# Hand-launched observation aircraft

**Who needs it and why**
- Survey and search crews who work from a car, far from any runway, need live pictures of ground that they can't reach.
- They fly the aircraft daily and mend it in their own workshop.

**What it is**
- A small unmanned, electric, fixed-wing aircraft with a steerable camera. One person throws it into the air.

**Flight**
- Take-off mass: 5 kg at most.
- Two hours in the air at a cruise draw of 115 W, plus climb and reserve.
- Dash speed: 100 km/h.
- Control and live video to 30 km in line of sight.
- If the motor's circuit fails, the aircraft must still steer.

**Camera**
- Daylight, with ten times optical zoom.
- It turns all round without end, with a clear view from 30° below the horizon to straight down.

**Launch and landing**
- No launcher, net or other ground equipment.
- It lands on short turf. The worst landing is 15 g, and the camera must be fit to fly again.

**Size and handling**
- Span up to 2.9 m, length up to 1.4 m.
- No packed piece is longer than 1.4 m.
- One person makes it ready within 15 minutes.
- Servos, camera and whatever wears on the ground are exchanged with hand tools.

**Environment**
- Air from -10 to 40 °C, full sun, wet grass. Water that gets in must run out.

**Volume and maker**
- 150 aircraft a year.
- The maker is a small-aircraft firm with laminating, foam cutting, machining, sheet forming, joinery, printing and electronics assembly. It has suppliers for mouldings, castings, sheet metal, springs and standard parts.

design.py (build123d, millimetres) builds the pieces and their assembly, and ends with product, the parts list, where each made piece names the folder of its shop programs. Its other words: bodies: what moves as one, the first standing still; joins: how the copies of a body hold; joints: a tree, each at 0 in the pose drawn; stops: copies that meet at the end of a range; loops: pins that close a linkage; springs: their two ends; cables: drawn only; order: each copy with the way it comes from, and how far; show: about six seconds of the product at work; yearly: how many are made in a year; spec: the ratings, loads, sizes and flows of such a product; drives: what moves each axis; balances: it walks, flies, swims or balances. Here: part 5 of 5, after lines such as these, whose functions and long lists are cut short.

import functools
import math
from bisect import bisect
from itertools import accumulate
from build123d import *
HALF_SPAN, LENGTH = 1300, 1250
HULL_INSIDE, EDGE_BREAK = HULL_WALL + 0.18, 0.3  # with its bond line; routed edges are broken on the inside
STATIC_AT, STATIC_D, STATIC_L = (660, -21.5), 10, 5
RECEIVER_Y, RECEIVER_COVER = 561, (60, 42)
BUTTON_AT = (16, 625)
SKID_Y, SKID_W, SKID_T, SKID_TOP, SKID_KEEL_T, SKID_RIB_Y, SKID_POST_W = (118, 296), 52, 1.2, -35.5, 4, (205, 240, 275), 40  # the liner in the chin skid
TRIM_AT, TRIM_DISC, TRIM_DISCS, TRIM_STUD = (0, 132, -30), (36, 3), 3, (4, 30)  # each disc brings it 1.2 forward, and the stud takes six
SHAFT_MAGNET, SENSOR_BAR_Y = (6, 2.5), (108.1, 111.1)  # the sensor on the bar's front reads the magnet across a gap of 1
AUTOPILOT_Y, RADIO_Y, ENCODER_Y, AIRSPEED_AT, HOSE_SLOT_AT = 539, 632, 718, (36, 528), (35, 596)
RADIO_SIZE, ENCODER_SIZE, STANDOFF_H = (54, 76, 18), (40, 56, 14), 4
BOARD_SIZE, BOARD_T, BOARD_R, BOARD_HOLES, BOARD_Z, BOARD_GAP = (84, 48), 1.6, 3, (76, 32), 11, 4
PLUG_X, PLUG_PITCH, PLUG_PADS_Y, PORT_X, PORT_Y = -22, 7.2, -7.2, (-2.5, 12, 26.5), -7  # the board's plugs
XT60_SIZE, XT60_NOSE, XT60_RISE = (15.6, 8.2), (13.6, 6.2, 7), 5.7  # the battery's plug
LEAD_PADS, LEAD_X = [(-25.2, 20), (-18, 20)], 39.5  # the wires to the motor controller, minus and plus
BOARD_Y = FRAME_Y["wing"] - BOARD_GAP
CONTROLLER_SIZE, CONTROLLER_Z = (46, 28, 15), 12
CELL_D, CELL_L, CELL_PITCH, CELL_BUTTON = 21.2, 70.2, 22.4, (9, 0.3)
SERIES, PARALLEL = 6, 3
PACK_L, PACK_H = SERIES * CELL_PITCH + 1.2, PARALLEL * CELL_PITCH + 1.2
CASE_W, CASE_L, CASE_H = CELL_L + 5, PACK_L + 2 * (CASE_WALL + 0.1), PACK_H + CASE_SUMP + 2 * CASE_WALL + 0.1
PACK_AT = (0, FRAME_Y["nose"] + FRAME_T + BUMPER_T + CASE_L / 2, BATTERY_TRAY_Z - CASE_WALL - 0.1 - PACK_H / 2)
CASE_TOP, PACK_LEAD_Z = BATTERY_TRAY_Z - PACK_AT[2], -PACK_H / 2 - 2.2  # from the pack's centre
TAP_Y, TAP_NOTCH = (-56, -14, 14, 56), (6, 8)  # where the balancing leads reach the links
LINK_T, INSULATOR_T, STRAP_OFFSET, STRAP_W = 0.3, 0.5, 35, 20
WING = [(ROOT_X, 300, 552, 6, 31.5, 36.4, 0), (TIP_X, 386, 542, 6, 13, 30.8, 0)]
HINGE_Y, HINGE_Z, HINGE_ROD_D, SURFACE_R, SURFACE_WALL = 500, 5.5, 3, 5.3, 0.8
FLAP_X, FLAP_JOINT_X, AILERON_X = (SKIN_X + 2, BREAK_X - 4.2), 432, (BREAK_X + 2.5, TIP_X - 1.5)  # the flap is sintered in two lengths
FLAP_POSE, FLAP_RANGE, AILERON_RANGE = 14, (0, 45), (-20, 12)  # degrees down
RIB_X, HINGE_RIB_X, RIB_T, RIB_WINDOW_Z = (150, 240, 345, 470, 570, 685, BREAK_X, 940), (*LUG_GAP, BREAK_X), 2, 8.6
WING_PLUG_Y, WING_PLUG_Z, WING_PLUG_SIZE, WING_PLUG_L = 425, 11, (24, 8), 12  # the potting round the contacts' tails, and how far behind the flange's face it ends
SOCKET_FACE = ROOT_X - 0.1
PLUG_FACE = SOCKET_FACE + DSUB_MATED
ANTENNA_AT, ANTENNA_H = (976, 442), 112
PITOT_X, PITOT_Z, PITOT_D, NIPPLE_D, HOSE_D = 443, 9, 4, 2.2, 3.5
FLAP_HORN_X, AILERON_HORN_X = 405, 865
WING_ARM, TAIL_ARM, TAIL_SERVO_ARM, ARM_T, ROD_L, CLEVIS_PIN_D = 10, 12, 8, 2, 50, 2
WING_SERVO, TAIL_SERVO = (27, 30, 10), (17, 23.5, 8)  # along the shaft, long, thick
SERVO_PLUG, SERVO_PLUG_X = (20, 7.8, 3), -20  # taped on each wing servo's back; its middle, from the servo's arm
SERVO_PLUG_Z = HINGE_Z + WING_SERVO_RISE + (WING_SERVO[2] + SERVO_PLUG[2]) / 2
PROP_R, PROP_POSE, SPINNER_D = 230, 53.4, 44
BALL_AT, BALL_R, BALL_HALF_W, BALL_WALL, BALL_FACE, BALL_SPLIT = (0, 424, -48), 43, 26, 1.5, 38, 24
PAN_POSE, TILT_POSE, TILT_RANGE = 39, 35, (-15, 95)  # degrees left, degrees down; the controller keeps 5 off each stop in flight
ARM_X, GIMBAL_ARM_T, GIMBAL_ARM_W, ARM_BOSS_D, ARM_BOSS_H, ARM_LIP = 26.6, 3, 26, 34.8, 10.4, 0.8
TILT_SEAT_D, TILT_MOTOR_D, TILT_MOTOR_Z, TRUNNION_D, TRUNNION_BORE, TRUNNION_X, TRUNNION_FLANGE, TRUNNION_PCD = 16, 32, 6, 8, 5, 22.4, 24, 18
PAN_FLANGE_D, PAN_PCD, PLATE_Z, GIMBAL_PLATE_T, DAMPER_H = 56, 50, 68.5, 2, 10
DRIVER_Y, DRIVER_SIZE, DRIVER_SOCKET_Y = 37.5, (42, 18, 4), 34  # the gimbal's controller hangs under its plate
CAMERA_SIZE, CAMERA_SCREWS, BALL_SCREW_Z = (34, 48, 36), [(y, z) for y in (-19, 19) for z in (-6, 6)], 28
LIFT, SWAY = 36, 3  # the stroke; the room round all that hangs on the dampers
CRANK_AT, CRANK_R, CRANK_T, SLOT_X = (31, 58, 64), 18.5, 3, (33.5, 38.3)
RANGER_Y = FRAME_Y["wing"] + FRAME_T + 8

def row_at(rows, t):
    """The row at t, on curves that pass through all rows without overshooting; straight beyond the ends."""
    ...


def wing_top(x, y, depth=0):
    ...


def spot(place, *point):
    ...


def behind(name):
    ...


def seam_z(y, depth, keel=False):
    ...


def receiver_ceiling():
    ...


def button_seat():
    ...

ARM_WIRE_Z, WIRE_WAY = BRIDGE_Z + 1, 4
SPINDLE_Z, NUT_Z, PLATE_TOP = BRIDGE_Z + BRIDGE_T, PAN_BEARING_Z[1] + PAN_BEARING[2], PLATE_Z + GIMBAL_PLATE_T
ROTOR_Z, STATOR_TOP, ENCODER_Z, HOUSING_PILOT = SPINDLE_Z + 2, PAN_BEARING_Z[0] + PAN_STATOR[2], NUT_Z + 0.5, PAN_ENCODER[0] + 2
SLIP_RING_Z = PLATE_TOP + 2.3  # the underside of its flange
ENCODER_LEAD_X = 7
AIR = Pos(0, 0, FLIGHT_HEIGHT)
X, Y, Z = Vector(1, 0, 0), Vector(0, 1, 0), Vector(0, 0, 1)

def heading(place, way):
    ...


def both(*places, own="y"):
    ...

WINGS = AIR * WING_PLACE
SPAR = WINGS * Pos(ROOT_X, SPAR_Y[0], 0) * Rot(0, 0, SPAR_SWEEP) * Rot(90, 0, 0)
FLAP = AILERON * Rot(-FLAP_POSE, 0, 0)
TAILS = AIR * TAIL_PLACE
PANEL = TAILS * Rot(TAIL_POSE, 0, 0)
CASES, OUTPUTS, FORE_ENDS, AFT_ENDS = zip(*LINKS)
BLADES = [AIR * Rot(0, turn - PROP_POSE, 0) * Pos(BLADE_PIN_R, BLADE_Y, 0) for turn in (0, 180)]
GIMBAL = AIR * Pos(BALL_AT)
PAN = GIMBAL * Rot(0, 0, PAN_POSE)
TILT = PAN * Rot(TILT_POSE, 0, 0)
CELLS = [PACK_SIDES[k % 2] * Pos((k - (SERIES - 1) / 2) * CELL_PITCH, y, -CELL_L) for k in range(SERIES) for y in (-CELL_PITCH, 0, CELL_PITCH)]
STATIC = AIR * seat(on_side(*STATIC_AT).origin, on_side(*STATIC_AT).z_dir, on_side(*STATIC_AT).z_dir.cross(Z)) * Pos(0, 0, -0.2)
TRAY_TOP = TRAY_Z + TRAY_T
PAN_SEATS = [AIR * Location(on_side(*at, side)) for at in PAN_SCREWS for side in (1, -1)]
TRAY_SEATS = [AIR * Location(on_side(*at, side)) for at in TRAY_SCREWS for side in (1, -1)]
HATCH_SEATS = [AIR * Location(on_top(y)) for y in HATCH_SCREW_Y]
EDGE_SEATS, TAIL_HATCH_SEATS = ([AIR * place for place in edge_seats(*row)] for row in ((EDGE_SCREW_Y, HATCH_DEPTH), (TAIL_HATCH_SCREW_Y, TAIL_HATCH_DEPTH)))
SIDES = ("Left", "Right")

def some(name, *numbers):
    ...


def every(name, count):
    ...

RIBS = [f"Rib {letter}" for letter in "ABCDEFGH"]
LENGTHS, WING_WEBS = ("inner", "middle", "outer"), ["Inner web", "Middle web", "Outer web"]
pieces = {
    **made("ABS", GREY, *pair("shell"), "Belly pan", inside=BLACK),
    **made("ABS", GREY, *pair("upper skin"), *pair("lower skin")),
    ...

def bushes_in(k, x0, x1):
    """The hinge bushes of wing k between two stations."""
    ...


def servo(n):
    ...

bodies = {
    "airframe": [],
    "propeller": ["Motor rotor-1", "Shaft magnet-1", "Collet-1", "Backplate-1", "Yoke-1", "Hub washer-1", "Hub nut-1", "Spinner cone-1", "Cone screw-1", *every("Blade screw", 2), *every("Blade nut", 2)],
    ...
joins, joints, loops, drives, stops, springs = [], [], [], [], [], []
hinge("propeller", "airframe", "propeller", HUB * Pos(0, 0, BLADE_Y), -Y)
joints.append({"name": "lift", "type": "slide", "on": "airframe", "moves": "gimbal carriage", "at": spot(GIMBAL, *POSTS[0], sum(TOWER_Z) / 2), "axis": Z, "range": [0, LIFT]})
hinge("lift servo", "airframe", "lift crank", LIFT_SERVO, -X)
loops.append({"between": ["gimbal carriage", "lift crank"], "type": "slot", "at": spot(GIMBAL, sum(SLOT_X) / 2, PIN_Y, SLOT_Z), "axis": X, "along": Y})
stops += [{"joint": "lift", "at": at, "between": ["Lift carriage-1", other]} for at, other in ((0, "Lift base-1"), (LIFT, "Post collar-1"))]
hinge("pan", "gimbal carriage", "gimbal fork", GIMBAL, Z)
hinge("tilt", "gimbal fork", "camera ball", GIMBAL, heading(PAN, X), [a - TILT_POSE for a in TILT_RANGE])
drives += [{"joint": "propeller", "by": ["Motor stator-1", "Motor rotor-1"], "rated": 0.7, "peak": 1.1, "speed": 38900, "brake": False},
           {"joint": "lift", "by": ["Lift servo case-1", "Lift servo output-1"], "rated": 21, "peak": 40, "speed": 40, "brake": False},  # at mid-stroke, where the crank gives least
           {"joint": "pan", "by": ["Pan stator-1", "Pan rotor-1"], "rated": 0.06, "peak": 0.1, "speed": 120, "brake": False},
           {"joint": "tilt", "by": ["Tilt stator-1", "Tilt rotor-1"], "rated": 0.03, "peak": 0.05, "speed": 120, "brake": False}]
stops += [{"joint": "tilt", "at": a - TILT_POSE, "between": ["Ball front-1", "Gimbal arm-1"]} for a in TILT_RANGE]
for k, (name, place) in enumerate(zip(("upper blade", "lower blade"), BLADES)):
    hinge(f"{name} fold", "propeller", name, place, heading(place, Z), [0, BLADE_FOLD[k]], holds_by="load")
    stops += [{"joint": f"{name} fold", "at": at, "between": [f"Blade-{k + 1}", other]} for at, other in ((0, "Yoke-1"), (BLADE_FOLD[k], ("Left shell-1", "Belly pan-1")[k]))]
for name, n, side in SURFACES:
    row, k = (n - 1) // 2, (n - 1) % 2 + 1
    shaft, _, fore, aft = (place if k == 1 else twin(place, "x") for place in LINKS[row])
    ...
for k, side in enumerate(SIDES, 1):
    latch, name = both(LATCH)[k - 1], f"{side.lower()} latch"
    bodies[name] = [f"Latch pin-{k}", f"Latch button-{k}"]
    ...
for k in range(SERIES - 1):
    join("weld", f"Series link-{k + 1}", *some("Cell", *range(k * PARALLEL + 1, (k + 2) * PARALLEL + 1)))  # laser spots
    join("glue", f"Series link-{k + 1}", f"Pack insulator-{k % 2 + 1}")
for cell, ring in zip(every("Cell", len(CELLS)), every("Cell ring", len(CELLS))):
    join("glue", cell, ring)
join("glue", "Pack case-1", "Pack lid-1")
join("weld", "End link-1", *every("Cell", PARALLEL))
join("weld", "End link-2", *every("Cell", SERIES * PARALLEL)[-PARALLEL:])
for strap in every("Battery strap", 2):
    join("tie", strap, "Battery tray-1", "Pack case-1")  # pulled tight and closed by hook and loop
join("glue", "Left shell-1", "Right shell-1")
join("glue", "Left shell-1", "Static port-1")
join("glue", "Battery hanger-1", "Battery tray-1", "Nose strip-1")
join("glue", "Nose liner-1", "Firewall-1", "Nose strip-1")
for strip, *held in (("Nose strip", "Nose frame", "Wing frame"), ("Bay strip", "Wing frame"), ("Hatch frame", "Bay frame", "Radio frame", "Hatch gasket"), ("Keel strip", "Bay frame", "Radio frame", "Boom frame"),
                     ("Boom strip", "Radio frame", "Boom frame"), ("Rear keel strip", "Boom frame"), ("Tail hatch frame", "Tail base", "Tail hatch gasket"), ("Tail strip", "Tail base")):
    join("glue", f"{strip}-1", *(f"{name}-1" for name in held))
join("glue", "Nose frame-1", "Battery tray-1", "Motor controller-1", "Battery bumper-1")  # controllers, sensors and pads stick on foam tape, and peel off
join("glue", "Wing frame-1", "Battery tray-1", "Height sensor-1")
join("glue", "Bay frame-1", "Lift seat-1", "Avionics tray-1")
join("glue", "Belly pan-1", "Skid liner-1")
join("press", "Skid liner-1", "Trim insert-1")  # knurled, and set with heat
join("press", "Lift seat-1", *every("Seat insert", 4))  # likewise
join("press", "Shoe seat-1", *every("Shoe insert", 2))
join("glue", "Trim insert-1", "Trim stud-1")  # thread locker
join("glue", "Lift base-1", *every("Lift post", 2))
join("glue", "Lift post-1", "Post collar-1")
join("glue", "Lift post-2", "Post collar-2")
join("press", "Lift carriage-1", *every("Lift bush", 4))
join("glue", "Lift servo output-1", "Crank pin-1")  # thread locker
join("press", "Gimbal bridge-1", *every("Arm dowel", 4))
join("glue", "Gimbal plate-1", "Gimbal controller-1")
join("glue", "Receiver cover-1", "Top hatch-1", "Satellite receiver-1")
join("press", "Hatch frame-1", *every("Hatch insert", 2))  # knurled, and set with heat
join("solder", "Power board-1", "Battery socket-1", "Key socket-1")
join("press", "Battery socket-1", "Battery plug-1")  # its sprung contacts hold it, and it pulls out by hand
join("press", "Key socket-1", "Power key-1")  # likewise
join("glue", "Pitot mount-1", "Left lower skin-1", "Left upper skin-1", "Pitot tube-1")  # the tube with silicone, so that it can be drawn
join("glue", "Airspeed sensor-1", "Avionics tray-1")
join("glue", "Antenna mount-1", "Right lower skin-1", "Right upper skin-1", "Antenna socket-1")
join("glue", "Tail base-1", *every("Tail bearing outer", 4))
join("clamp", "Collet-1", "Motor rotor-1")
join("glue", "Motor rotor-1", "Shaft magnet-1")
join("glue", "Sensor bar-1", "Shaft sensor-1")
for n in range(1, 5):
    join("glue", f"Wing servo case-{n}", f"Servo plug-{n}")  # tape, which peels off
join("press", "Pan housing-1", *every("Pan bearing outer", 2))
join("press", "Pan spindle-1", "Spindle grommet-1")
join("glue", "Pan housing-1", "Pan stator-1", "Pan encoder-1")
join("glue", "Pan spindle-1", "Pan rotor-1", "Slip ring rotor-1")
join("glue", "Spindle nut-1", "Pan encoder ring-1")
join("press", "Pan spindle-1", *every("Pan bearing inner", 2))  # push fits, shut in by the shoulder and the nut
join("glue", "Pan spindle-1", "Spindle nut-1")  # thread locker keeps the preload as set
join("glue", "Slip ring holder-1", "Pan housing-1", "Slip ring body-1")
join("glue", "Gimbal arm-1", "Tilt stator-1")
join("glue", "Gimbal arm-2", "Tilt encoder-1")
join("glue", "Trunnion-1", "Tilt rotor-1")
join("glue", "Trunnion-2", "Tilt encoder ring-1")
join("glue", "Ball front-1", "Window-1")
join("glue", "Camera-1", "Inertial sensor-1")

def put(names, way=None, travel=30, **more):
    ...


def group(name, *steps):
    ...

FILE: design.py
def link_steps(n, place, *more):
    """A servo with its pushrod, on the bench."""
    fore = (both(*FORE_ENDS, own="x"))[n - 1]
    return [put(servo(n)), put(f"Clevis-{n}", heading(fore, Y), 12), put(f"Clevis pin-{n}", heading(place, X), 8), put(f"Pushrod-{n}", heading(fore, Y), 8), put(f"Clevis-{n + 6}", heading(fore, Y), 8), *more]


def wing_steps(k):
    side, wing_place = SIDES[k - 1], both(WINGS)[k - 1]
    out, aft, up = X * (3 - 2 * k), heading(WINGS, Y), heading(WINGS, Z)
    steps = [put(f"{side} lower skin-1"), *(put(f"{name}-{k}", up) for name in ("Lower spar cap", "Spar web", "Rear spar", *WING_WEBS, "Stringer")),
             *(put(f"{side} {length} nose strip-1", up) for length in LENGTHS), put([f"{name}-{k}" for name in RIBS], up), put(some("Servo frame", k, k + 2), up),
             put([f"{side} tip-1", f"{side} sleeve block-1"], up), put(f"{side} root rib-1", heading(both(SPAR, own="z")[k - 1], -X)), put(f"Wing sleeve-{k}", -out, 200), put([f"Wing dowel-{k}", f"Wing plug-{k}"], -out), put(f"Upper spar cap-{k}", up),
             put("Pitot mount-1" if k == 1 else "Antenna mount-1", up), put(f"{side} upper skin-1", up),
             *([put("Pitot tube-1", -aft, 45)] if k == 1 else [put("Antenna socket-1", up), put("Antenna-1", up)]),
             group(f"{side} flap", put(f"{side} inner flap-1"), put(f"Horn-{k}", heading(FLAP, -Y)), put(f"{side} outer flap-1", out), put(bushes_in(k, *FLAP_X), heading(FLAP, -Y))), put(f"@{side} flap", aft),
             group(f"{side} aileron", put(f"{side} aileron-1"), put([f"Horn-{k + 2}", *bushes_in(k, *AILERON_X)], -aft)), put(f"@{side} aileron", aft),
             group(f"{side} rod", put(f"Hinge rod-{k}"), put(f"Rod keeper-{k}", -out)), put(f"@{side} rod", -out, 1030), put(f"Keeper screw-{k}", -out)]
    for row in (0, 1):
        n = k + 2 * row
        steps += [group(f"servo {n}", group(f"link {n}", *link_steps(n, wing_place, put(f"Servo plug-{n}", up, 12))), put(f"{side} servo cover-{row + 1}"), put(f"@link {n}", up), put(some("Servo screw", 4 * row + k, 4 * row + k + 2), up)),
                  put(f"@servo {n}", -up), put(f"Clevis pin-{n + 6}", out, 8), put(some("Cover screw", *range(8 * row + k, 8 * row + 9, 2)), -up)]
    return group(f"{side} wing", *steps)


def tail_steps(k):
    place, n = both(TAILS)[k - 1], k + 4
    out, up = heading(place, X), heading(place, Z)
    return [*(put([f"Tail bearing inner-{m}", f"Tail bearing outer-{m}"], path=[out * shift, up * 16, Z * 40]) for m, shift in ((k, 12), (k + 2, -7))),
            group(f"link {n}", *link_steps(n, place, put(f"Tail horn-{k}", Y), put(f"Clevis pin-{n + 6}", out, 8))), put(f"@link {n}", path=[up * 13, up * 13 + Z * 40]), put(some("Servo screw", 8 + k, 10 + k), up)]


ACROSS, LOOK = heading(PAN, X), heading(TILT, -Y)

gimbal_steps = group(
    "gimbal",
    group("ball", put("Ball front-1"), put("Window-1", LOOK), group("camera", put("Camera-1"), put("Inertial sensor-1", heading(TILT, Z))), put("@camera", -LOOK, 70),
          put(every("Camera screw", 4), ACROSS),
          *(step for k, way in ((1, ACROSS), (2, -ACROSS)) for step in (put(f"Trunnion-{k}", way), put(some("Trunnion screw", *range(3 * k - 2, 3 * k + 1)), way))),
          put("Ball back-1", -LOOK), put(every("Ball screw", 2), -LOOK)),
    *(group(f"arm {k}", put(f"Gimbal arm-{k}"), put([f"Tilt bearing inner-{k}", f"Tilt bearing outer-{k}"], -way), put([part, f"Grommet-{k}"], way)) for k, way, part in ((1, ACROSS, "Tilt stator-1"), (2, -ACROSS, "Tilt encoder-1"))),
    group("spindle", put("Pan spindle-1"), put("Pan rotor-1", Z)),
    group("bridge", put("Gimbal bridge-1"), put(some("Arm dowel", 1, 2), ACROSS), put(some("Arm dowel", 3, 4), -ACROSS)),
    group("carriage", put("Lift carriage-1"), put(some("Lift bush", 1, 2), -Z), put(some("Lift bush", 3, 4), Z), put(every("Damper", 4), Z), put(every("Damper screw", 4), -Z)),
    group("plate", put("Gimbal plate-1"), put("Gimbal controller-1", -Z)),
    group("posts", put("Lift base-1"), put(every("Lift post", 2), Z)),
    group("crank", put(["Lift servo case-1", "Lift servo output-1"]), put("Crank pin-1", X)),
    put("Pan housing-1"), *(put([f"Pan bearing inner-{k}", f"Pan bearing outer-{k}"], way) for k, way in ((1, -Z), (2, Z))), put("Pan stator-1", -Z), put("@spindle", -Z),
    *(put(f"{name}-1", Z) for name in ("Spindle nut", "Pan encoder ring", "Pan encoder", "Slip ring holder")),
    put(["Slip ring body-1", "Slip ring rotor-1"], Z), put("Spindle grommet-1", -Z), put("@bridge", -Z), put(every("Bridge screw", 4), -Z),
    put("@arm 1", ACROSS), put(some("Arm screw", 1, 2), ACROSS), put("@ball", -ACROSS, 90), put("Wave washer-1", -ACROSS), put("@arm 2", -ACROSS), put(some("Arm screw", 3, 4), -ACROSS),
    put("Tilt rotor-1", ACROSS), put("Tilt encoder ring-1", -ACROSS),
    put("Gimbal cheek-1", ACROSS, 50), put(some("Cheek screw", 1, 2), ACROSS), put("Gimbal cheek-2", -ACROSS, 50), put(some("Cheek screw", 3, 4), -ACROSS),
    put("@carriage", Z, 50), put("@plate", Z), put([*every("Housing screw", 4), *every("Plate screw", 4)], Z),
    put("@posts", -Z, 160), put(every("Post collar", 2), Z), put("@crank", path=[-X * 6, Y * 30]), put(every("Lift servo screw", 2), Y))

order = [
    group("avionics", put("Avionics tray-1"), put(every("Damping pad", 2), Z), put(["Autopilot-1", "Data radio-1", "Video encoder-1", "Airspeed sensor-1"], Z), put(every("Box screw", 8), Z)),
    group("motor", put("Nose liner-1"), put("Firewall-1", -Y), put(["Motor stator-1", "Motor rotor-1"], Y, 80), put("Shaft magnet-1", Y), put(every("Motor washer", 4), -Y), put(every("Motor screw", 4), -Y)),
    group("tail base", put("Tail base-1"), *tail_steps(1), *tail_steps(2), put("Tail hatch frame-1", Z), put("Tail strip-1", Z)),
    group("hatch frame", put("Hatch frame-1"), *(put(f"Hatch insert-{n}", heading(place, Z)) for n, place in enumerate(HATCH_SEATS, 1))),
    *(group(f"{side} rail", put(f"{side} rail-1"), *(put(f"Pan insert-{n}", heading(PAN_SEATS[n - 1], Z)) for n in (k, k + 2))) for k, side in enumerate(SIDES, 1)),
    group("lift seat", put("Lift seat-1"), put(every("Seat insert", 4), -Z)),
    group("shoe seat", put("Shoe seat-1"), put(every("Shoe insert", 2), -Z)),
    group("shaft sensor", put("Sensor bar-1"), put("Shaft sensor-1", -Y)),
    # The shells close over three groups, and locate each by itself: the front by the nose's taper, the middle by the tray's screws, the tail base by its pegs
    group("front", put("Wing frame-1"), put(every("Board spacer", 4), -Y), group("board", put("Power board-1"), put(["Battery socket-1", "Key socket-1"], -Y)), put("@board", -Y), put(every("Board screw", 4), -Y),
          put(every("Board nut", 4), Y), put("Height sensor-1", Y), put("Battery tray-1", -Y), put("Battery hanger-1", Z), put("Nose frame-1", -Y), put("Motor controller-1", -Y), put("Battery bumper-1", Y),
          put(["Nose strip-1", "Bay strip-1"], Z), put("@Left rail", -Z), put("@Right rail", -Z), put("@motor", -Y)),
    group("middle", put("Bay frame-1"), put("@lift seat", -Y), put("@avionics", Y), put("@hatch frame", Y), put("Radio frame-1", Y), put("Keel strip-1", -Z), put("Boom frame-1", Y), put("Boom strip-1", Z),
          put("Rear keel strip-1", -Z)),
    group("left half", put("Left shell-1"), put("Static port-1", heading(STATIC, -Z), 10)),
    put("Right shell-1"), *(put(name, X, 120) for name in ("@front", "@shaft sensor", "@middle", "@tail base", "@shoe seat", "Tail cap-1", "@left half")), put(["Hatch gasket-1", "Tail hatch gasket-1"], Z),
    put("Fin shoe-1", -Z), put(every("Shoe screw", 2), -Z),
    *(put(f"Tray screw-{n}", heading(place, Z)) for n, place in enumerate(TRAY_SEATS, 1)),
    put("Left root plate-1", X), put("Right root plate-1", -X), put("Centre sleeve-1", X, 130), put("Latch bar-1", X, 160), put("Wing socket-1", X), put("Wing socket-2", -X),
    *(step for k, place in enumerate(both(PANEL), 1) for step in (put(f"Tail shaft-{k}", heading(place, X), 50), put(f"Horn screw-{k}", heading(place, Z)))),
    put("Tail hatch-1", Z), *(put(f"Tail hatch screw-{n}", heading(place, Z)) for n, place in enumerate(TAIL_HATCH_SEATS, 1)),
    gimbal_steps, put("@gimbal", -Z, 130), put(every("Base screw", 4), -Z, 40),
    group("battery", put("Cell holder-2"), put(every("Cell", SERIES * PARALLEL), X), put("Cell holder-1", X),
          *(put([f"Cell ring-{n}" for n, place in enumerate(CELLS, 1) if heading(place, Z).dot(way) > 0], way) for way in (X, -X)),
          put(some("Series link", 1, 3, 5), X), put([*some("Series link", 2, 4), *every("End link", 2)], -X),
          put("Pack insulator-1", X), put("Pack insulator-2", -X), put("Battery protection-1", -Z), put("Pack case-1", -Z, 90), put("Pack lid-1", Z)),
    put("@battery", -Z, 90), put(every("Battery strap", 2), in_place="wound"), put("Battery plug-1", -Z),
    group("pan", put("Belly pan-1"), *(put(name, Z, 50) for name in ("Skid liner-1", "Trim insert-1", "Trim stud-1", *every("Trim disc", TRIM_DISCS), "Trim nut-1"))),
    put("@pan", -Z, 90), *(put(f"Pan screw-{n}", heading(place, Z)) for n, place in enumerate(PAN_SEATS, 1)),
    group("hatch", put("Top hatch-1"), put("Receiver cover-1", Z), put("Satellite receiver-1", -Z), put("Arming button-1", -Z), put("Button nut-1", Z)),
    put("@hatch", Z, 50), *(put(f"{name}-{n}", heading(place, Z)) for name, places in (("Hatch screw", HATCH_SEATS), ("Hatch edge screw", EDGE_SEATS)) for n, place in enumerate(places, 1)),
    *(step for k, (side, place) in enumerate(zip(SIDES, both(PANEL)), 1) for step in (put(f"{side} tail panel-1", heading(place, X), 120), put(f"Panel screw-{k}", heading(place, Z)))),
    put("Joiner-1", X, 320),
    *(step for k, side in enumerate(SIDES, 1) for step in (wing_steps(k), put(f"@{side} wing", X * (3 - 2 * k), 200), *(put(f"Latch {part}-{k}", heading(WINGS, -Z), 40) for part in ("pin", "spring", "plug")),
                                                          put(f"Latch button-{k}", heading(WINGS, Z)))),
    group("yoke", put("Yoke-1"), *(step for k, place in enumerate(BLADES, 1) for step in (put(f"Blade-{k}", heading(place, X)), put(f"Blade screw-{k}", heading(place, Z)), put(f"Blade nut-{k}", heading(place, -Z))))),
    *(put(name, -Y, 50) for name in ("Collet-1", "Backplate-1", "@yoke", "Hub washer-1", "Hub nut-1", "Spinner cone-1", "Cone screw-1")),
    put("Power key-1", -X)]


def cable(d, finish, *corners, place=AIR, on="airframe", free_run=99, then=None):
    """A lead along straight runs, bent at four diameters round each corner. It may twist or swing along one free run, and then lies on another body."""
    points = [spot(place, *corner) for corner in corners]
    ways = [(b - a).normalized() for a, b in zip(points, points[1:])]
    set_back = [0, *(4 * d * math.tan(math.radians(a.get_angle(b)) / 2) for a, b in zip(ways, ways[1:])), 0]
    through = []
    for k, way in enumerate(ways):
        body, start, end = then if k > free_run else on, points[k] + way * set_back[k], points[k + 1] - way * set_back[k + 1]
        if (end - start).dot(way) > d:
            through += [[body, start, way], [then if k == free_run else body, end, way]]
        else:
            through.append([body, start if k == 0 else end if k == len(ways) - 1 else (start + end) / 2, way])
    return {"d": d, "finish": f"{finish} rubber", "through": through}


def to_side(side, corners):
    return [(side * x, y, z) for x, y, z in corners]


# Rails. Battery, 6S3P, 21.6 V 15 Ah, in its case. Its protection board balances it and cuts off charging; in flight only its 100 A fuse link can open.
# From the XT60 plug (pin 1 minus) all current passes the power key, a T-plug that is put in last and pulled first, behind the blades' reach, and then a 0.5 milliohm shunt.
#   Fuse F1, 60 A, two 14 AWG silicone wires: motor controller, and by three phase wires the motor. It brakes electrically, so that the blades fold, and then turns them level by the shaft sensor, which it feeds with 5 V.
#     Full throttle at rest is 1.1 N m at 5200 rpm and 34 A, or 44 A from a full battery, which the autopilot trims to 800 W; at 120 km/h the propeller runs near 6500 rpm.
#   Fuse F2, 8 A, beside F1 and not behind it, so that the aircraft still glides under control when F1 has blown. No two of its plugs fit each other:
#     7.4 V 5 A, XT30 plug J3: the autopilot's servo rail, and from it, with their pulses, the lift servo, two tail servos and, through the wing plugs, four wing servos.
#     5 V 3 A, XH plug J4, with the voltage and current signals: autopilot, and from it satellite receiver, airspeed sensor and height sensor.
#     12 V 3 A, VH plug J5: radio, and from it video encoder and gimbal controller.
# Gimbal controller: pan motor and pan encoder directly; tilt motor, tilt encoder, camera and inertial sensor through the slip ring. All these are plugged on the bench;
#   its two leads, which swing with the lift, and the lift servo's are fed through the bay frame's window, and plugged under the top hatch.
# The autopilot draws the gimbal in for the throw, on every approach, when the link is lost, and whenever the height sensor reads under 10 m.
# The arming button goes to the autopilot's safety input, which cuts the pulses to motor controller and servos. The servos have their own sensors.
# Each wing servo has a plug on its back. The wing's lead to it has 60 of slack, which isn't drawn, so that both come out with the cover.
# A lead to or from a box, a plug or a tail servo is drawn as one sheath round all its cores
PORT_Z, PLUG_Y, PLUG_Z, PACK_Z, PACK_X = BOARD_Z + PORT_Y, BOARD_Y - XT60_RISE, BOARD_Z - BOARD_SIZE[1] / 2 - 8, PACK_AT[2] - PACK_H / 2, CELL_L / 2 + LINK_T
LEAD_Z, MINUS_X, PLUS_X, CASE_END_Y, STRAP_X = PACK_AT[2] + PACK_LEAD_Z, PLUG_X + PLUG_PITCH / 2, PLUG_X - PLUG_PITCH / 2, PACK_AT[1] + CASE_L / 2, CASE_W / 2 + 3.4
PILOT_Z, SOCKET_Z, SOCKET_X, PLUG_BACK = TRAY_TOP + 15, TRAY_TOP + STANDOFF_H + 7.5, SOCKET_FACE - WING_PLUG_L, PLUG_FACE + WING_PLUG_L
HEADER_Y, HEADER_Z, CARRIAGE, FORK, BALL = AUTOPILOT_Y + 37, TRAY_TOP + 10, "gimbal carriage", "gimbal fork", "camera ball"
DRIVER_BACK, DRIVER_Z = BALL_AT[1] + DRIVER_Y + DRIVER_SIZE[1] / 2, BALL_AT[2] + PLATE_Z - DRIVER_SIZE[2] / 2
LOOP_Z, BAY_Y, SOCKET_BACK, DRIVER_IN = DRIVER_Z + LIFT / 2, behind("bay"), WING_PLUG_Y + WING_PLUG_SIZE[0] / 2 + 0.4, DRIVER_SOCKET_Y - 2.5
RADIO_FRONT, RADIO_BACK, ENCODER_FRONT = RADIO_Y - RADIO_SIZE[1] / 2 + 2, RADIO_Y + RADIO_SIZE[1] / 2 - 2, ENCODER_Y - ENCODER_SIZE[1] / 2 + 2
GROOVE_Z, RING_Z, CHEEK_X = ARM_WIRE_Z, SLIP_RING_Z - 19, BALL_R - 2.2
BARB_Y, BARB_Z, STATIC_NIPPLE = AIRSPEED_AT[1] + 15, TRAY_TOP + 3, spot(AIR.inverse() * STATIC, STATIC_D, 0, 1.3 - STATIC_L)
SERVO_CORES = ("brown", -1.25), ("red", 0), ("orange", 1.25)
cables = [
    # battery and drive
    cable(3.2, "black", (LINK_T / 2 - CELL_L / 2 + 1.5, PACK_AT[1] + TAP_Y[0], PACK_Z - 1.7), (-24, 222, LEAD_Z), (-24, PACK_AT[1] - 18, LEAD_Z)),
    *(cable(3.2, colour, *start, (x, CASE_END_Y - 1.5, LEAD_Z), (x, CASE_END_Y + 6.5, PLUG_Z - 13), (x, PLUG_Y, PLUG_Z - 13), (x, PLUG_Y, PLUG_Z)) for colour, x, start in (
        ("black", MINUS_X, [(MINUS_X, PACK_AT[1] + 18, LEAD_Z)]), ("red", PLUS_X, [(PLUS_X, PACK_AT[1] + 18, LEAD_Z)]))),
    cable(3.2, "red", (LINK_T / 2 - CELL_L / 2 + 1.5, PACK_AT[1] + TAP_Y[-1], PACK_Z - 1.7), (-30, PACK_AT[1] + 30, LEAD_Z), (-30, PACK_AT[1] + 18, LEAD_Z)),
    *(cable(1, "white", *to_side(side, [(PACK_X + 0.55, PACK_AT[1] + y, PACK_Z + 7), (PACK_X + 0.55, PACK_AT[1] + y, PACK_Z - 2), (32, PACK_AT[1] + y, PACK_Z - 2)]))
      for side, y in ((1, TAP_Y[1]), (-1, TAP_Y[1]), (-1, TAP_Y[2]))),
    *(cable(1, "white", (PACK_X + 0.55, PACK_AT[1] + y, PACK_Z + 7), (PACK_X + 0.55, PACK_AT[1] + y, PACK_Z - 2), (27, PACK_AT[1] + y, PACK_Z - 2), (27, PACK_AT[1] + math.copysign(18, y), PACK_Z - 2))
      for y in (TAP_Y[0], TAP_Y[-1])),
    *(cable(3.2, colour, (x, BOARD_Y - BOARD_T, BOARD_Z + y), (x, bend, BOARD_Z + y), (-STRAP_X, 321, z + 7), (-STRAP_X, 196, z), (-LEAD_X, 178, z), (-LEAD_X, 158, z), (-CONTROLLER_SIZE[0] / 2, 158, z))
      for colour, (x, y), bend, z in zip(("black", "red"), LEAD_PADS, (334, 332), (19.6, 12.4))),
    *(cable(3.2, colour, (CONTROLLER_SIZE[0] / 2, 165, z), (38, 165, z), (33, 138, z + 6), (x, 120, 26.5), (x, 100, 26.5), (x, 70, 24.8), (x, 61.4, 24.5), (0.8 * x, 57.6, 18.6))
      for colour, x, z in (("red", -3.4, 15.4), ("yellow", 0, 12), ("black", 3.4, 8.6))),
    cable(1.6, "white", (CONTROLLER_SIZE[0] / 2, 165, 20), (LEAD_X, 165, 20), (LEAD_X + 0.6, 190, 20), (LEAD_X + 0.6, 316, 20), (48, 334, 20), (48, 472, 20), (41, BAY_Y, 22), (17, 555, 20), (12, HEADER_Y, 20), (12, HEADER_Y, HEADER_Z)),
    cable(1.6, "grey", (-5, SENSOR_BAR_Y[0] - 0.8, -7), (-5, SENSOR_BAR_Y[0] - 0.8, -14), (-5, 162, -14), (-5, 162, CONTROLLER_Z - CONTROLLER_SIZE[1] / 2)),
    # rails
    cable(3, "red", (PORT_X[2], BOARD_Y + 8, PORT_Z), (PORT_X[2], 362, PORT_Z), (49, 380, BOARD_Z), (49, 472, BOARD_Z), (41, BAY_Y, BOARD_Z + 2), (7, 540, 18), (7, HEADER_Y, 18), (7, HEADER_Y, HEADER_Z)),
    cable(2.2, "yellow", (PORT_X[1], BOARD_Y + 8, PORT_Z), (PORT_X[1], 362, PORT_Z), (49, 386, 15), (49, 472, 15), (41, BAY_Y, 17), (15, AUTOPILOT_Y - 30, 17), (15, AUTOPILOT_Y - 30, PILOT_Z)),
    cable(3, "red", (PORT_X[0], BOARD_Y + 8, PORT_Z), (PORT_X[0], 365, PORT_Z), (-49, 384, 7), (-49, 472, 7), (-32, BAY_Y + 4, SOCKET_Z), (-32, 586, SOCKET_Z), (-7, 586, SOCKET_Z), (-7, RADIO_FRONT, SOCKET_Z)),
    # avionics
    cable(1.6, "grey", (6, RANGER_Y, -20), (6, RANGER_Y, -3), (49, 380, -2), (49, 472, 4), (41, BAY_Y, 8), (15, AUTOPILOT_Y - 18, 12), (15, AUTOPILOT_Y - 18, PILOT_Z)),
    cable(2, "grey", (0, RECEIVER_Y - 15, receiver_ceiling() - 7.1), (0, RECEIVER_Y - 15, 38), (-10, RECEIVER_Y - 15, 26), (0, AUTOPILOT_Y + 8, 14), (0, AUTOPILOT_Y + 8, PILOT_Z)),
    cable(1.6, "black", (*BUTTON_AT, button_seat().origin.Z - 16), (*BUTTON_AT, 28), (BUTTON_AT[0] + 8, 590, 26), (18, AUTOPILOT_Y + 20, 15), (18, AUTOPILOT_Y + 20, PILOT_Z)),
    cable(1.6, "grey", (0, AUTOPILOT_Y + 20, PILOT_Z), (0, AUTOPILOT_Y + 20, 14), (0, 586, 14), (0, 586, SOCKET_Z), (0, RADIO_FRONT, SOCKET_Z)),
    cable(3, "blue", (-4, RADIO_BACK, SOCKET_Z), (-4, ENCODER_FRONT, SOCKET_Z)),
    cable(1.6, "grey", (-14, DRIVER_BACK, DRIVER_Z), (-14, DRIVER_BACK + 6, DRIVER_Z), (-14, 512, LOOP_Z), (-14, AUTOPILOT_Y - 18, LOOP_Z), (-14, AUTOPILOT_Y - 18, PILOT_Z), on=CARRIAGE, free_run=1, then="airframe"),
    cable(2.4, "blue", (-18, DRIVER_BACK, DRIVER_Z), (-18, DRIVER_BACK + 6, DRIVER_Z), (-18, 525, LOOP_Z), (-18, 540, LOOP_Z), (-33, 640, 14), (-32, 680, SOCKET_Z + 1.5), (5, 678, SOCKET_Z), (5, ENCODER_FRONT, SOCKET_Z),
          on=CARRIAGE, free_run=1, then="airframe"),
    *(cable(1.2, colour, *((x + beside, y, z) for x, y, z in ((4, BALL_AT[1] + CRANK_AT[1] + WING_SERVO[2] / 2, 15), (4, 500, 15), (-7, 540, 18), (-7, HEADER_Y, 18), (-7, HEADER_Y, HEADER_Z))))
      for colour, beside in SERVO_CORES),
    cable(1.6, "grey", (AIRSPEED_AT[0], AIRSPEED_AT[1] - 5, TRAY_TOP + 6), (AIRSPEED_AT[0], AIRSPEED_AT[1] - 5, 11), (0, AUTOPILOT_Y - 18, 11), (0, AUTOPILOT_Y - 18, PILOT_Z)),
    # air: from the pitot tube through the left wing's plug, and from the static port, to the airspeed sensor
    cable(HOSE_D, "white", (PITOT_X, row_at(WING, PITOT_X)[0] + 28, PITOT_Z), (PITOT_X, 418, PITOT_Z), (140, 418, RIB_WINDOW_Z), (PLUG_BACK, WING_PLUG_Y, WING_PLUG_Z), place=WINGS),
    cable(HOSE_D, "white", (SOCKET_X + 1.7, SOCKET_BACK, 47), (47.6, 472, 44), (41, BAY_Y, 41), (AIRSPEED_AT[0] - 3, 535, BARB_Z + 29), (AIRSPEED_AT[0] - 3, BARB_Y + 18, BARB_Z + 29),
          (AIRSPEED_AT[0] - 3, BARB_Y + 18, BARB_Z), (AIRSPEED_AT[0] - 3, BARB_Y, BARB_Z)),
    cable(HOSE_D, "white", STATIC_NIPPLE, (HOSE_SLOT_AT[0] - 0.5, HOSE_SLOT_AT[1] + 9, STATIC_NIPPLE.Z), (HOSE_SLOT_AT[0] + 0.5, HOSE_SLOT_AT[1] - 6, BARB_Z), (AIRSPEED_AT[0] + 3, BARB_Y + 10, BARB_Z), (AIRSPEED_AT[0] + 3, BARB_Y, BARB_Z)),
    # wings and tail
    *(cable(3, "black", *to_side(side, [(SOCKET_X + 1.7, SOCKET_BACK, 43), (47.6, 472, 38), (41, BAY_Y, 33), (22, 530, 26), (3, HEADER_Y, 26), (3, HEADER_Y, HEADER_Z)])) for side in (1, -1)),
    cable(1.8, "brown", (-SOCKET_X - 1.7, SOCKET_BACK, 47), (-47.6, 472, 44), (-41, BAY_Y, 41), (-33, 560, 22), (-22, 584, 14), (6, 584, 4), (6, RADIO_FRONT, SOCKET_Z + 1)),
    *(cable(3, "orange", *to_side(side, [(17, HEADER_Y, HEADER_Z), (17, HEADER_Y, 15), (8, 760, 15), (8, 987, 9.5), (13, 998, 3.2), (13, 1004, 3.2)])) for side in (1, -1)),
    *(cable(1.2, colour, *to_side(side, [(x, y + beside, z) for x, y, z in run]), place=WINGS) for side in (1, -1) for colour, beside in SERVO_CORES for run in (
        [(PLUG_BACK, WING_PLUG_Y + 9, WING_PLUG_Z), (140, 435, RIB_WINDOW_Z), (350, 435, RIB_WINDOW_Z), (364, 449, SERVO_PLUG_Z), (FLAP_HORN_X + SERVO_PLUG_X - SERVO_PLUG[0] / 2, 449, SERVO_PLUG_Z)],
        [(PLUG_BACK, WING_PLUG_Y + 5, WING_PLUG_Z), (140, 430, RIB_WINDOW_Z), (480, 430, RIB_WINDOW_Z), (806, 442, RIB_WINDOW_Z), (826, 448, SERVO_PLUG_Z), (AILERON_HORN_X + SERVO_PLUG_X - SERVO_PLUG[0] / 2, 448, SERVO_PLUG_Z)])),
    *(cable(1.2, "black", *to_side(side, [(x - 10, HINGE_Y - ROD_L, SERVO_PLUG_Z), (x - 5, HINGE_Y - ROD_L, SERVO_PLUG_Z), (x - 5, HINGE_Y - ROD_L + 16, SERVO_PLUG_Z - 0.85)]), place=WINGS)
      for side in (1, -1) for x in (FLAP_HORN_X, AILERON_HORN_X)),
    cable(1.8, "brown", *to_side(-1, [(PLUG_BACK, WING_PLUG_Y, WING_PLUG_Z), (140, 422, RIB_WINDOW_Z), (885, 428, RIB_WINDOW_Z), (930, ANTENNA_AT[1], RIB_WINDOW_Z), (945, ANTENNA_AT[1], RIB_WINDOW_Z), (958, ANTENNA_AT[1], 3.5),
                                      (*ANTENNA_AT, 3.5), (*ANTENNA_AT, wing_top(*ANTENNA_AT) - 6.7)]), place=WINGS),
    # gimbal
    cable(1, "black", (0, 11, SLIP_RING_Z + 0.8), (0, 23, SLIP_RING_Z + 0.8), (0, DRIVER_IN, PLATE_TOP + 1), place=GIMBAL, on=CARRIAGE),
    cable(1, "grey", (ENCODER_LEAD_X, 14.5, ENCODER_Z + 1.8), (ENCODER_LEAD_X, 18, PLATE_TOP + 0.9), (ENCODER_LEAD_X, DRIVER_IN, PLATE_TOP + 0.9), place=GIMBAL, on=CARRIAGE),
    cable(1.2, "red", (0, 17.5, STATOR_TOP + 0.2), (0, 21, STATOR_TOP + 2.4), (0, DRIVER_IN, STATOR_TOP + 2.4), place=GIMBAL, on=CARRIAGE),
    *(cable(1, colour, *to_side(side, [(0.8, 0.6, RING_Z), (0.8, 0.6, GROOVE_Z), (ARM_X + 8, 0.6, GROOVE_Z), (ARM_X + 8, 0.6, end)]), place=PAN, on=FORK) for side, colour, end in ((1, "red", TILT_MOTOR_D / 2), (-1, "grey", 11))),
    *(cable(1, "blue", *to_side(side, [(0.8, -0.6, RING_Z), (0.8, -0.6, GROOVE_Z), (CHEEK_X - 0.1, -0.6, GROOVE_Z), (CHEEK_X - 0.1, 0, 0), (CAMERA_SIZE[0] / 2 + 1.4, 0, 0)]),
            *(spot(Rot(TILT_POSE, 0, 0), *corner) for corner in to_side(side, inside)), place=PAN, on=FORK, free_run=3, then=BALL)
      for side, inside in ((1, [(18.4, 30, 0), (9, 30, 0), (9, CAMERA_SIZE[1] / 2, 0)]), (-1, [(18.4, 21, 0), (18.4, 21, 21.5), (3, 21, 21.5), (3, 12, 19)]))),
]

product = {
    "name": "Hand-launched fixed-wing observation aircraft",
    "yearly": 150,
    "pieces": pieces, "bodies": bodies, "joins": joins, "joints": joints, "loops": loops, "stops": stops, "springs": springs, "drives": drives, "cables": cables, "order": order,
    "balances": True,  # it flies; it lands on chin skid and fin, on turf, with the camera ball drawn in and looking aft
    "show": [
        {"move": {"propeller": 720, "left flap": -FLAP_POSE, "right flap": -FLAP_POSE, "left tail": -12, "right tail": -12, "pan": -PAN_POSE, "tilt": -25}, "seconds": 1, "steady": True},
        {"move": {"propeller": 1620, "left aileron": -20, "right aileron": 12, "left tail": 14, "right tail": -8, "pan": 60, "tilt": 10}, "seconds": 1, "steady": True},
        {"move": {"propeller": 2520, "left aileron": 12, "right aileron": -20, "left tail": -8, "right tail": 14, "pan": 200, "tilt": 55}, "seconds": 1.4, "steady": True},
        {"move": {"propeller": 3240 - PROP_POSE, "left aileron": 0, "right aileron": 0, "left tail": 0, "right tail": 0, "pan": 360, "tilt": 0}, "seconds": 1.2, "steady": True},
        {"move": {"left flap": 31, "right flap": 31, "left tail": -10, "right tail": -10, "upper blade fold": 70, "lower blade fold": 70,
                  "pan": 540 - PAN_POSE, "tilt": TILT_RANGE[0] - TILT_POSE}, "seconds": 1.2},
        {"move": {"lift": LIFT}, "seconds": 0.9}],
    "spec": {"size": [2 * HALF_SPAN, LENGTH, None], "grams": 5000, "volts": 21.6, "watts": 115, "run_hours": 2,  # watts in cruise
             # in a landing at 15 g: the battery, the whole aircraft on the chin skid, the ground's drag, and the gimbal's own weight; the static thrust. The aircraft's own inertia opposes each, no support does
             "loads": [{"on": "Battery tray-1", "newtons": 215, "way": -Z}, *({"on": "Skid liner-1", "newtons": newtons, "way": way, "at": spot(AIR, 0, SKID_RIB_Y[0], seam_z(SKID_RIB_Y[0], HULL_INSIDE, True))} for newtons, way in ((740, Z), (370, Y))),
                       {"on": "Ball front-1", "newtons": 60, "way": -Z}, {"on": "Motor stator-1", "newtons": 45, "way": -Y}]},
}
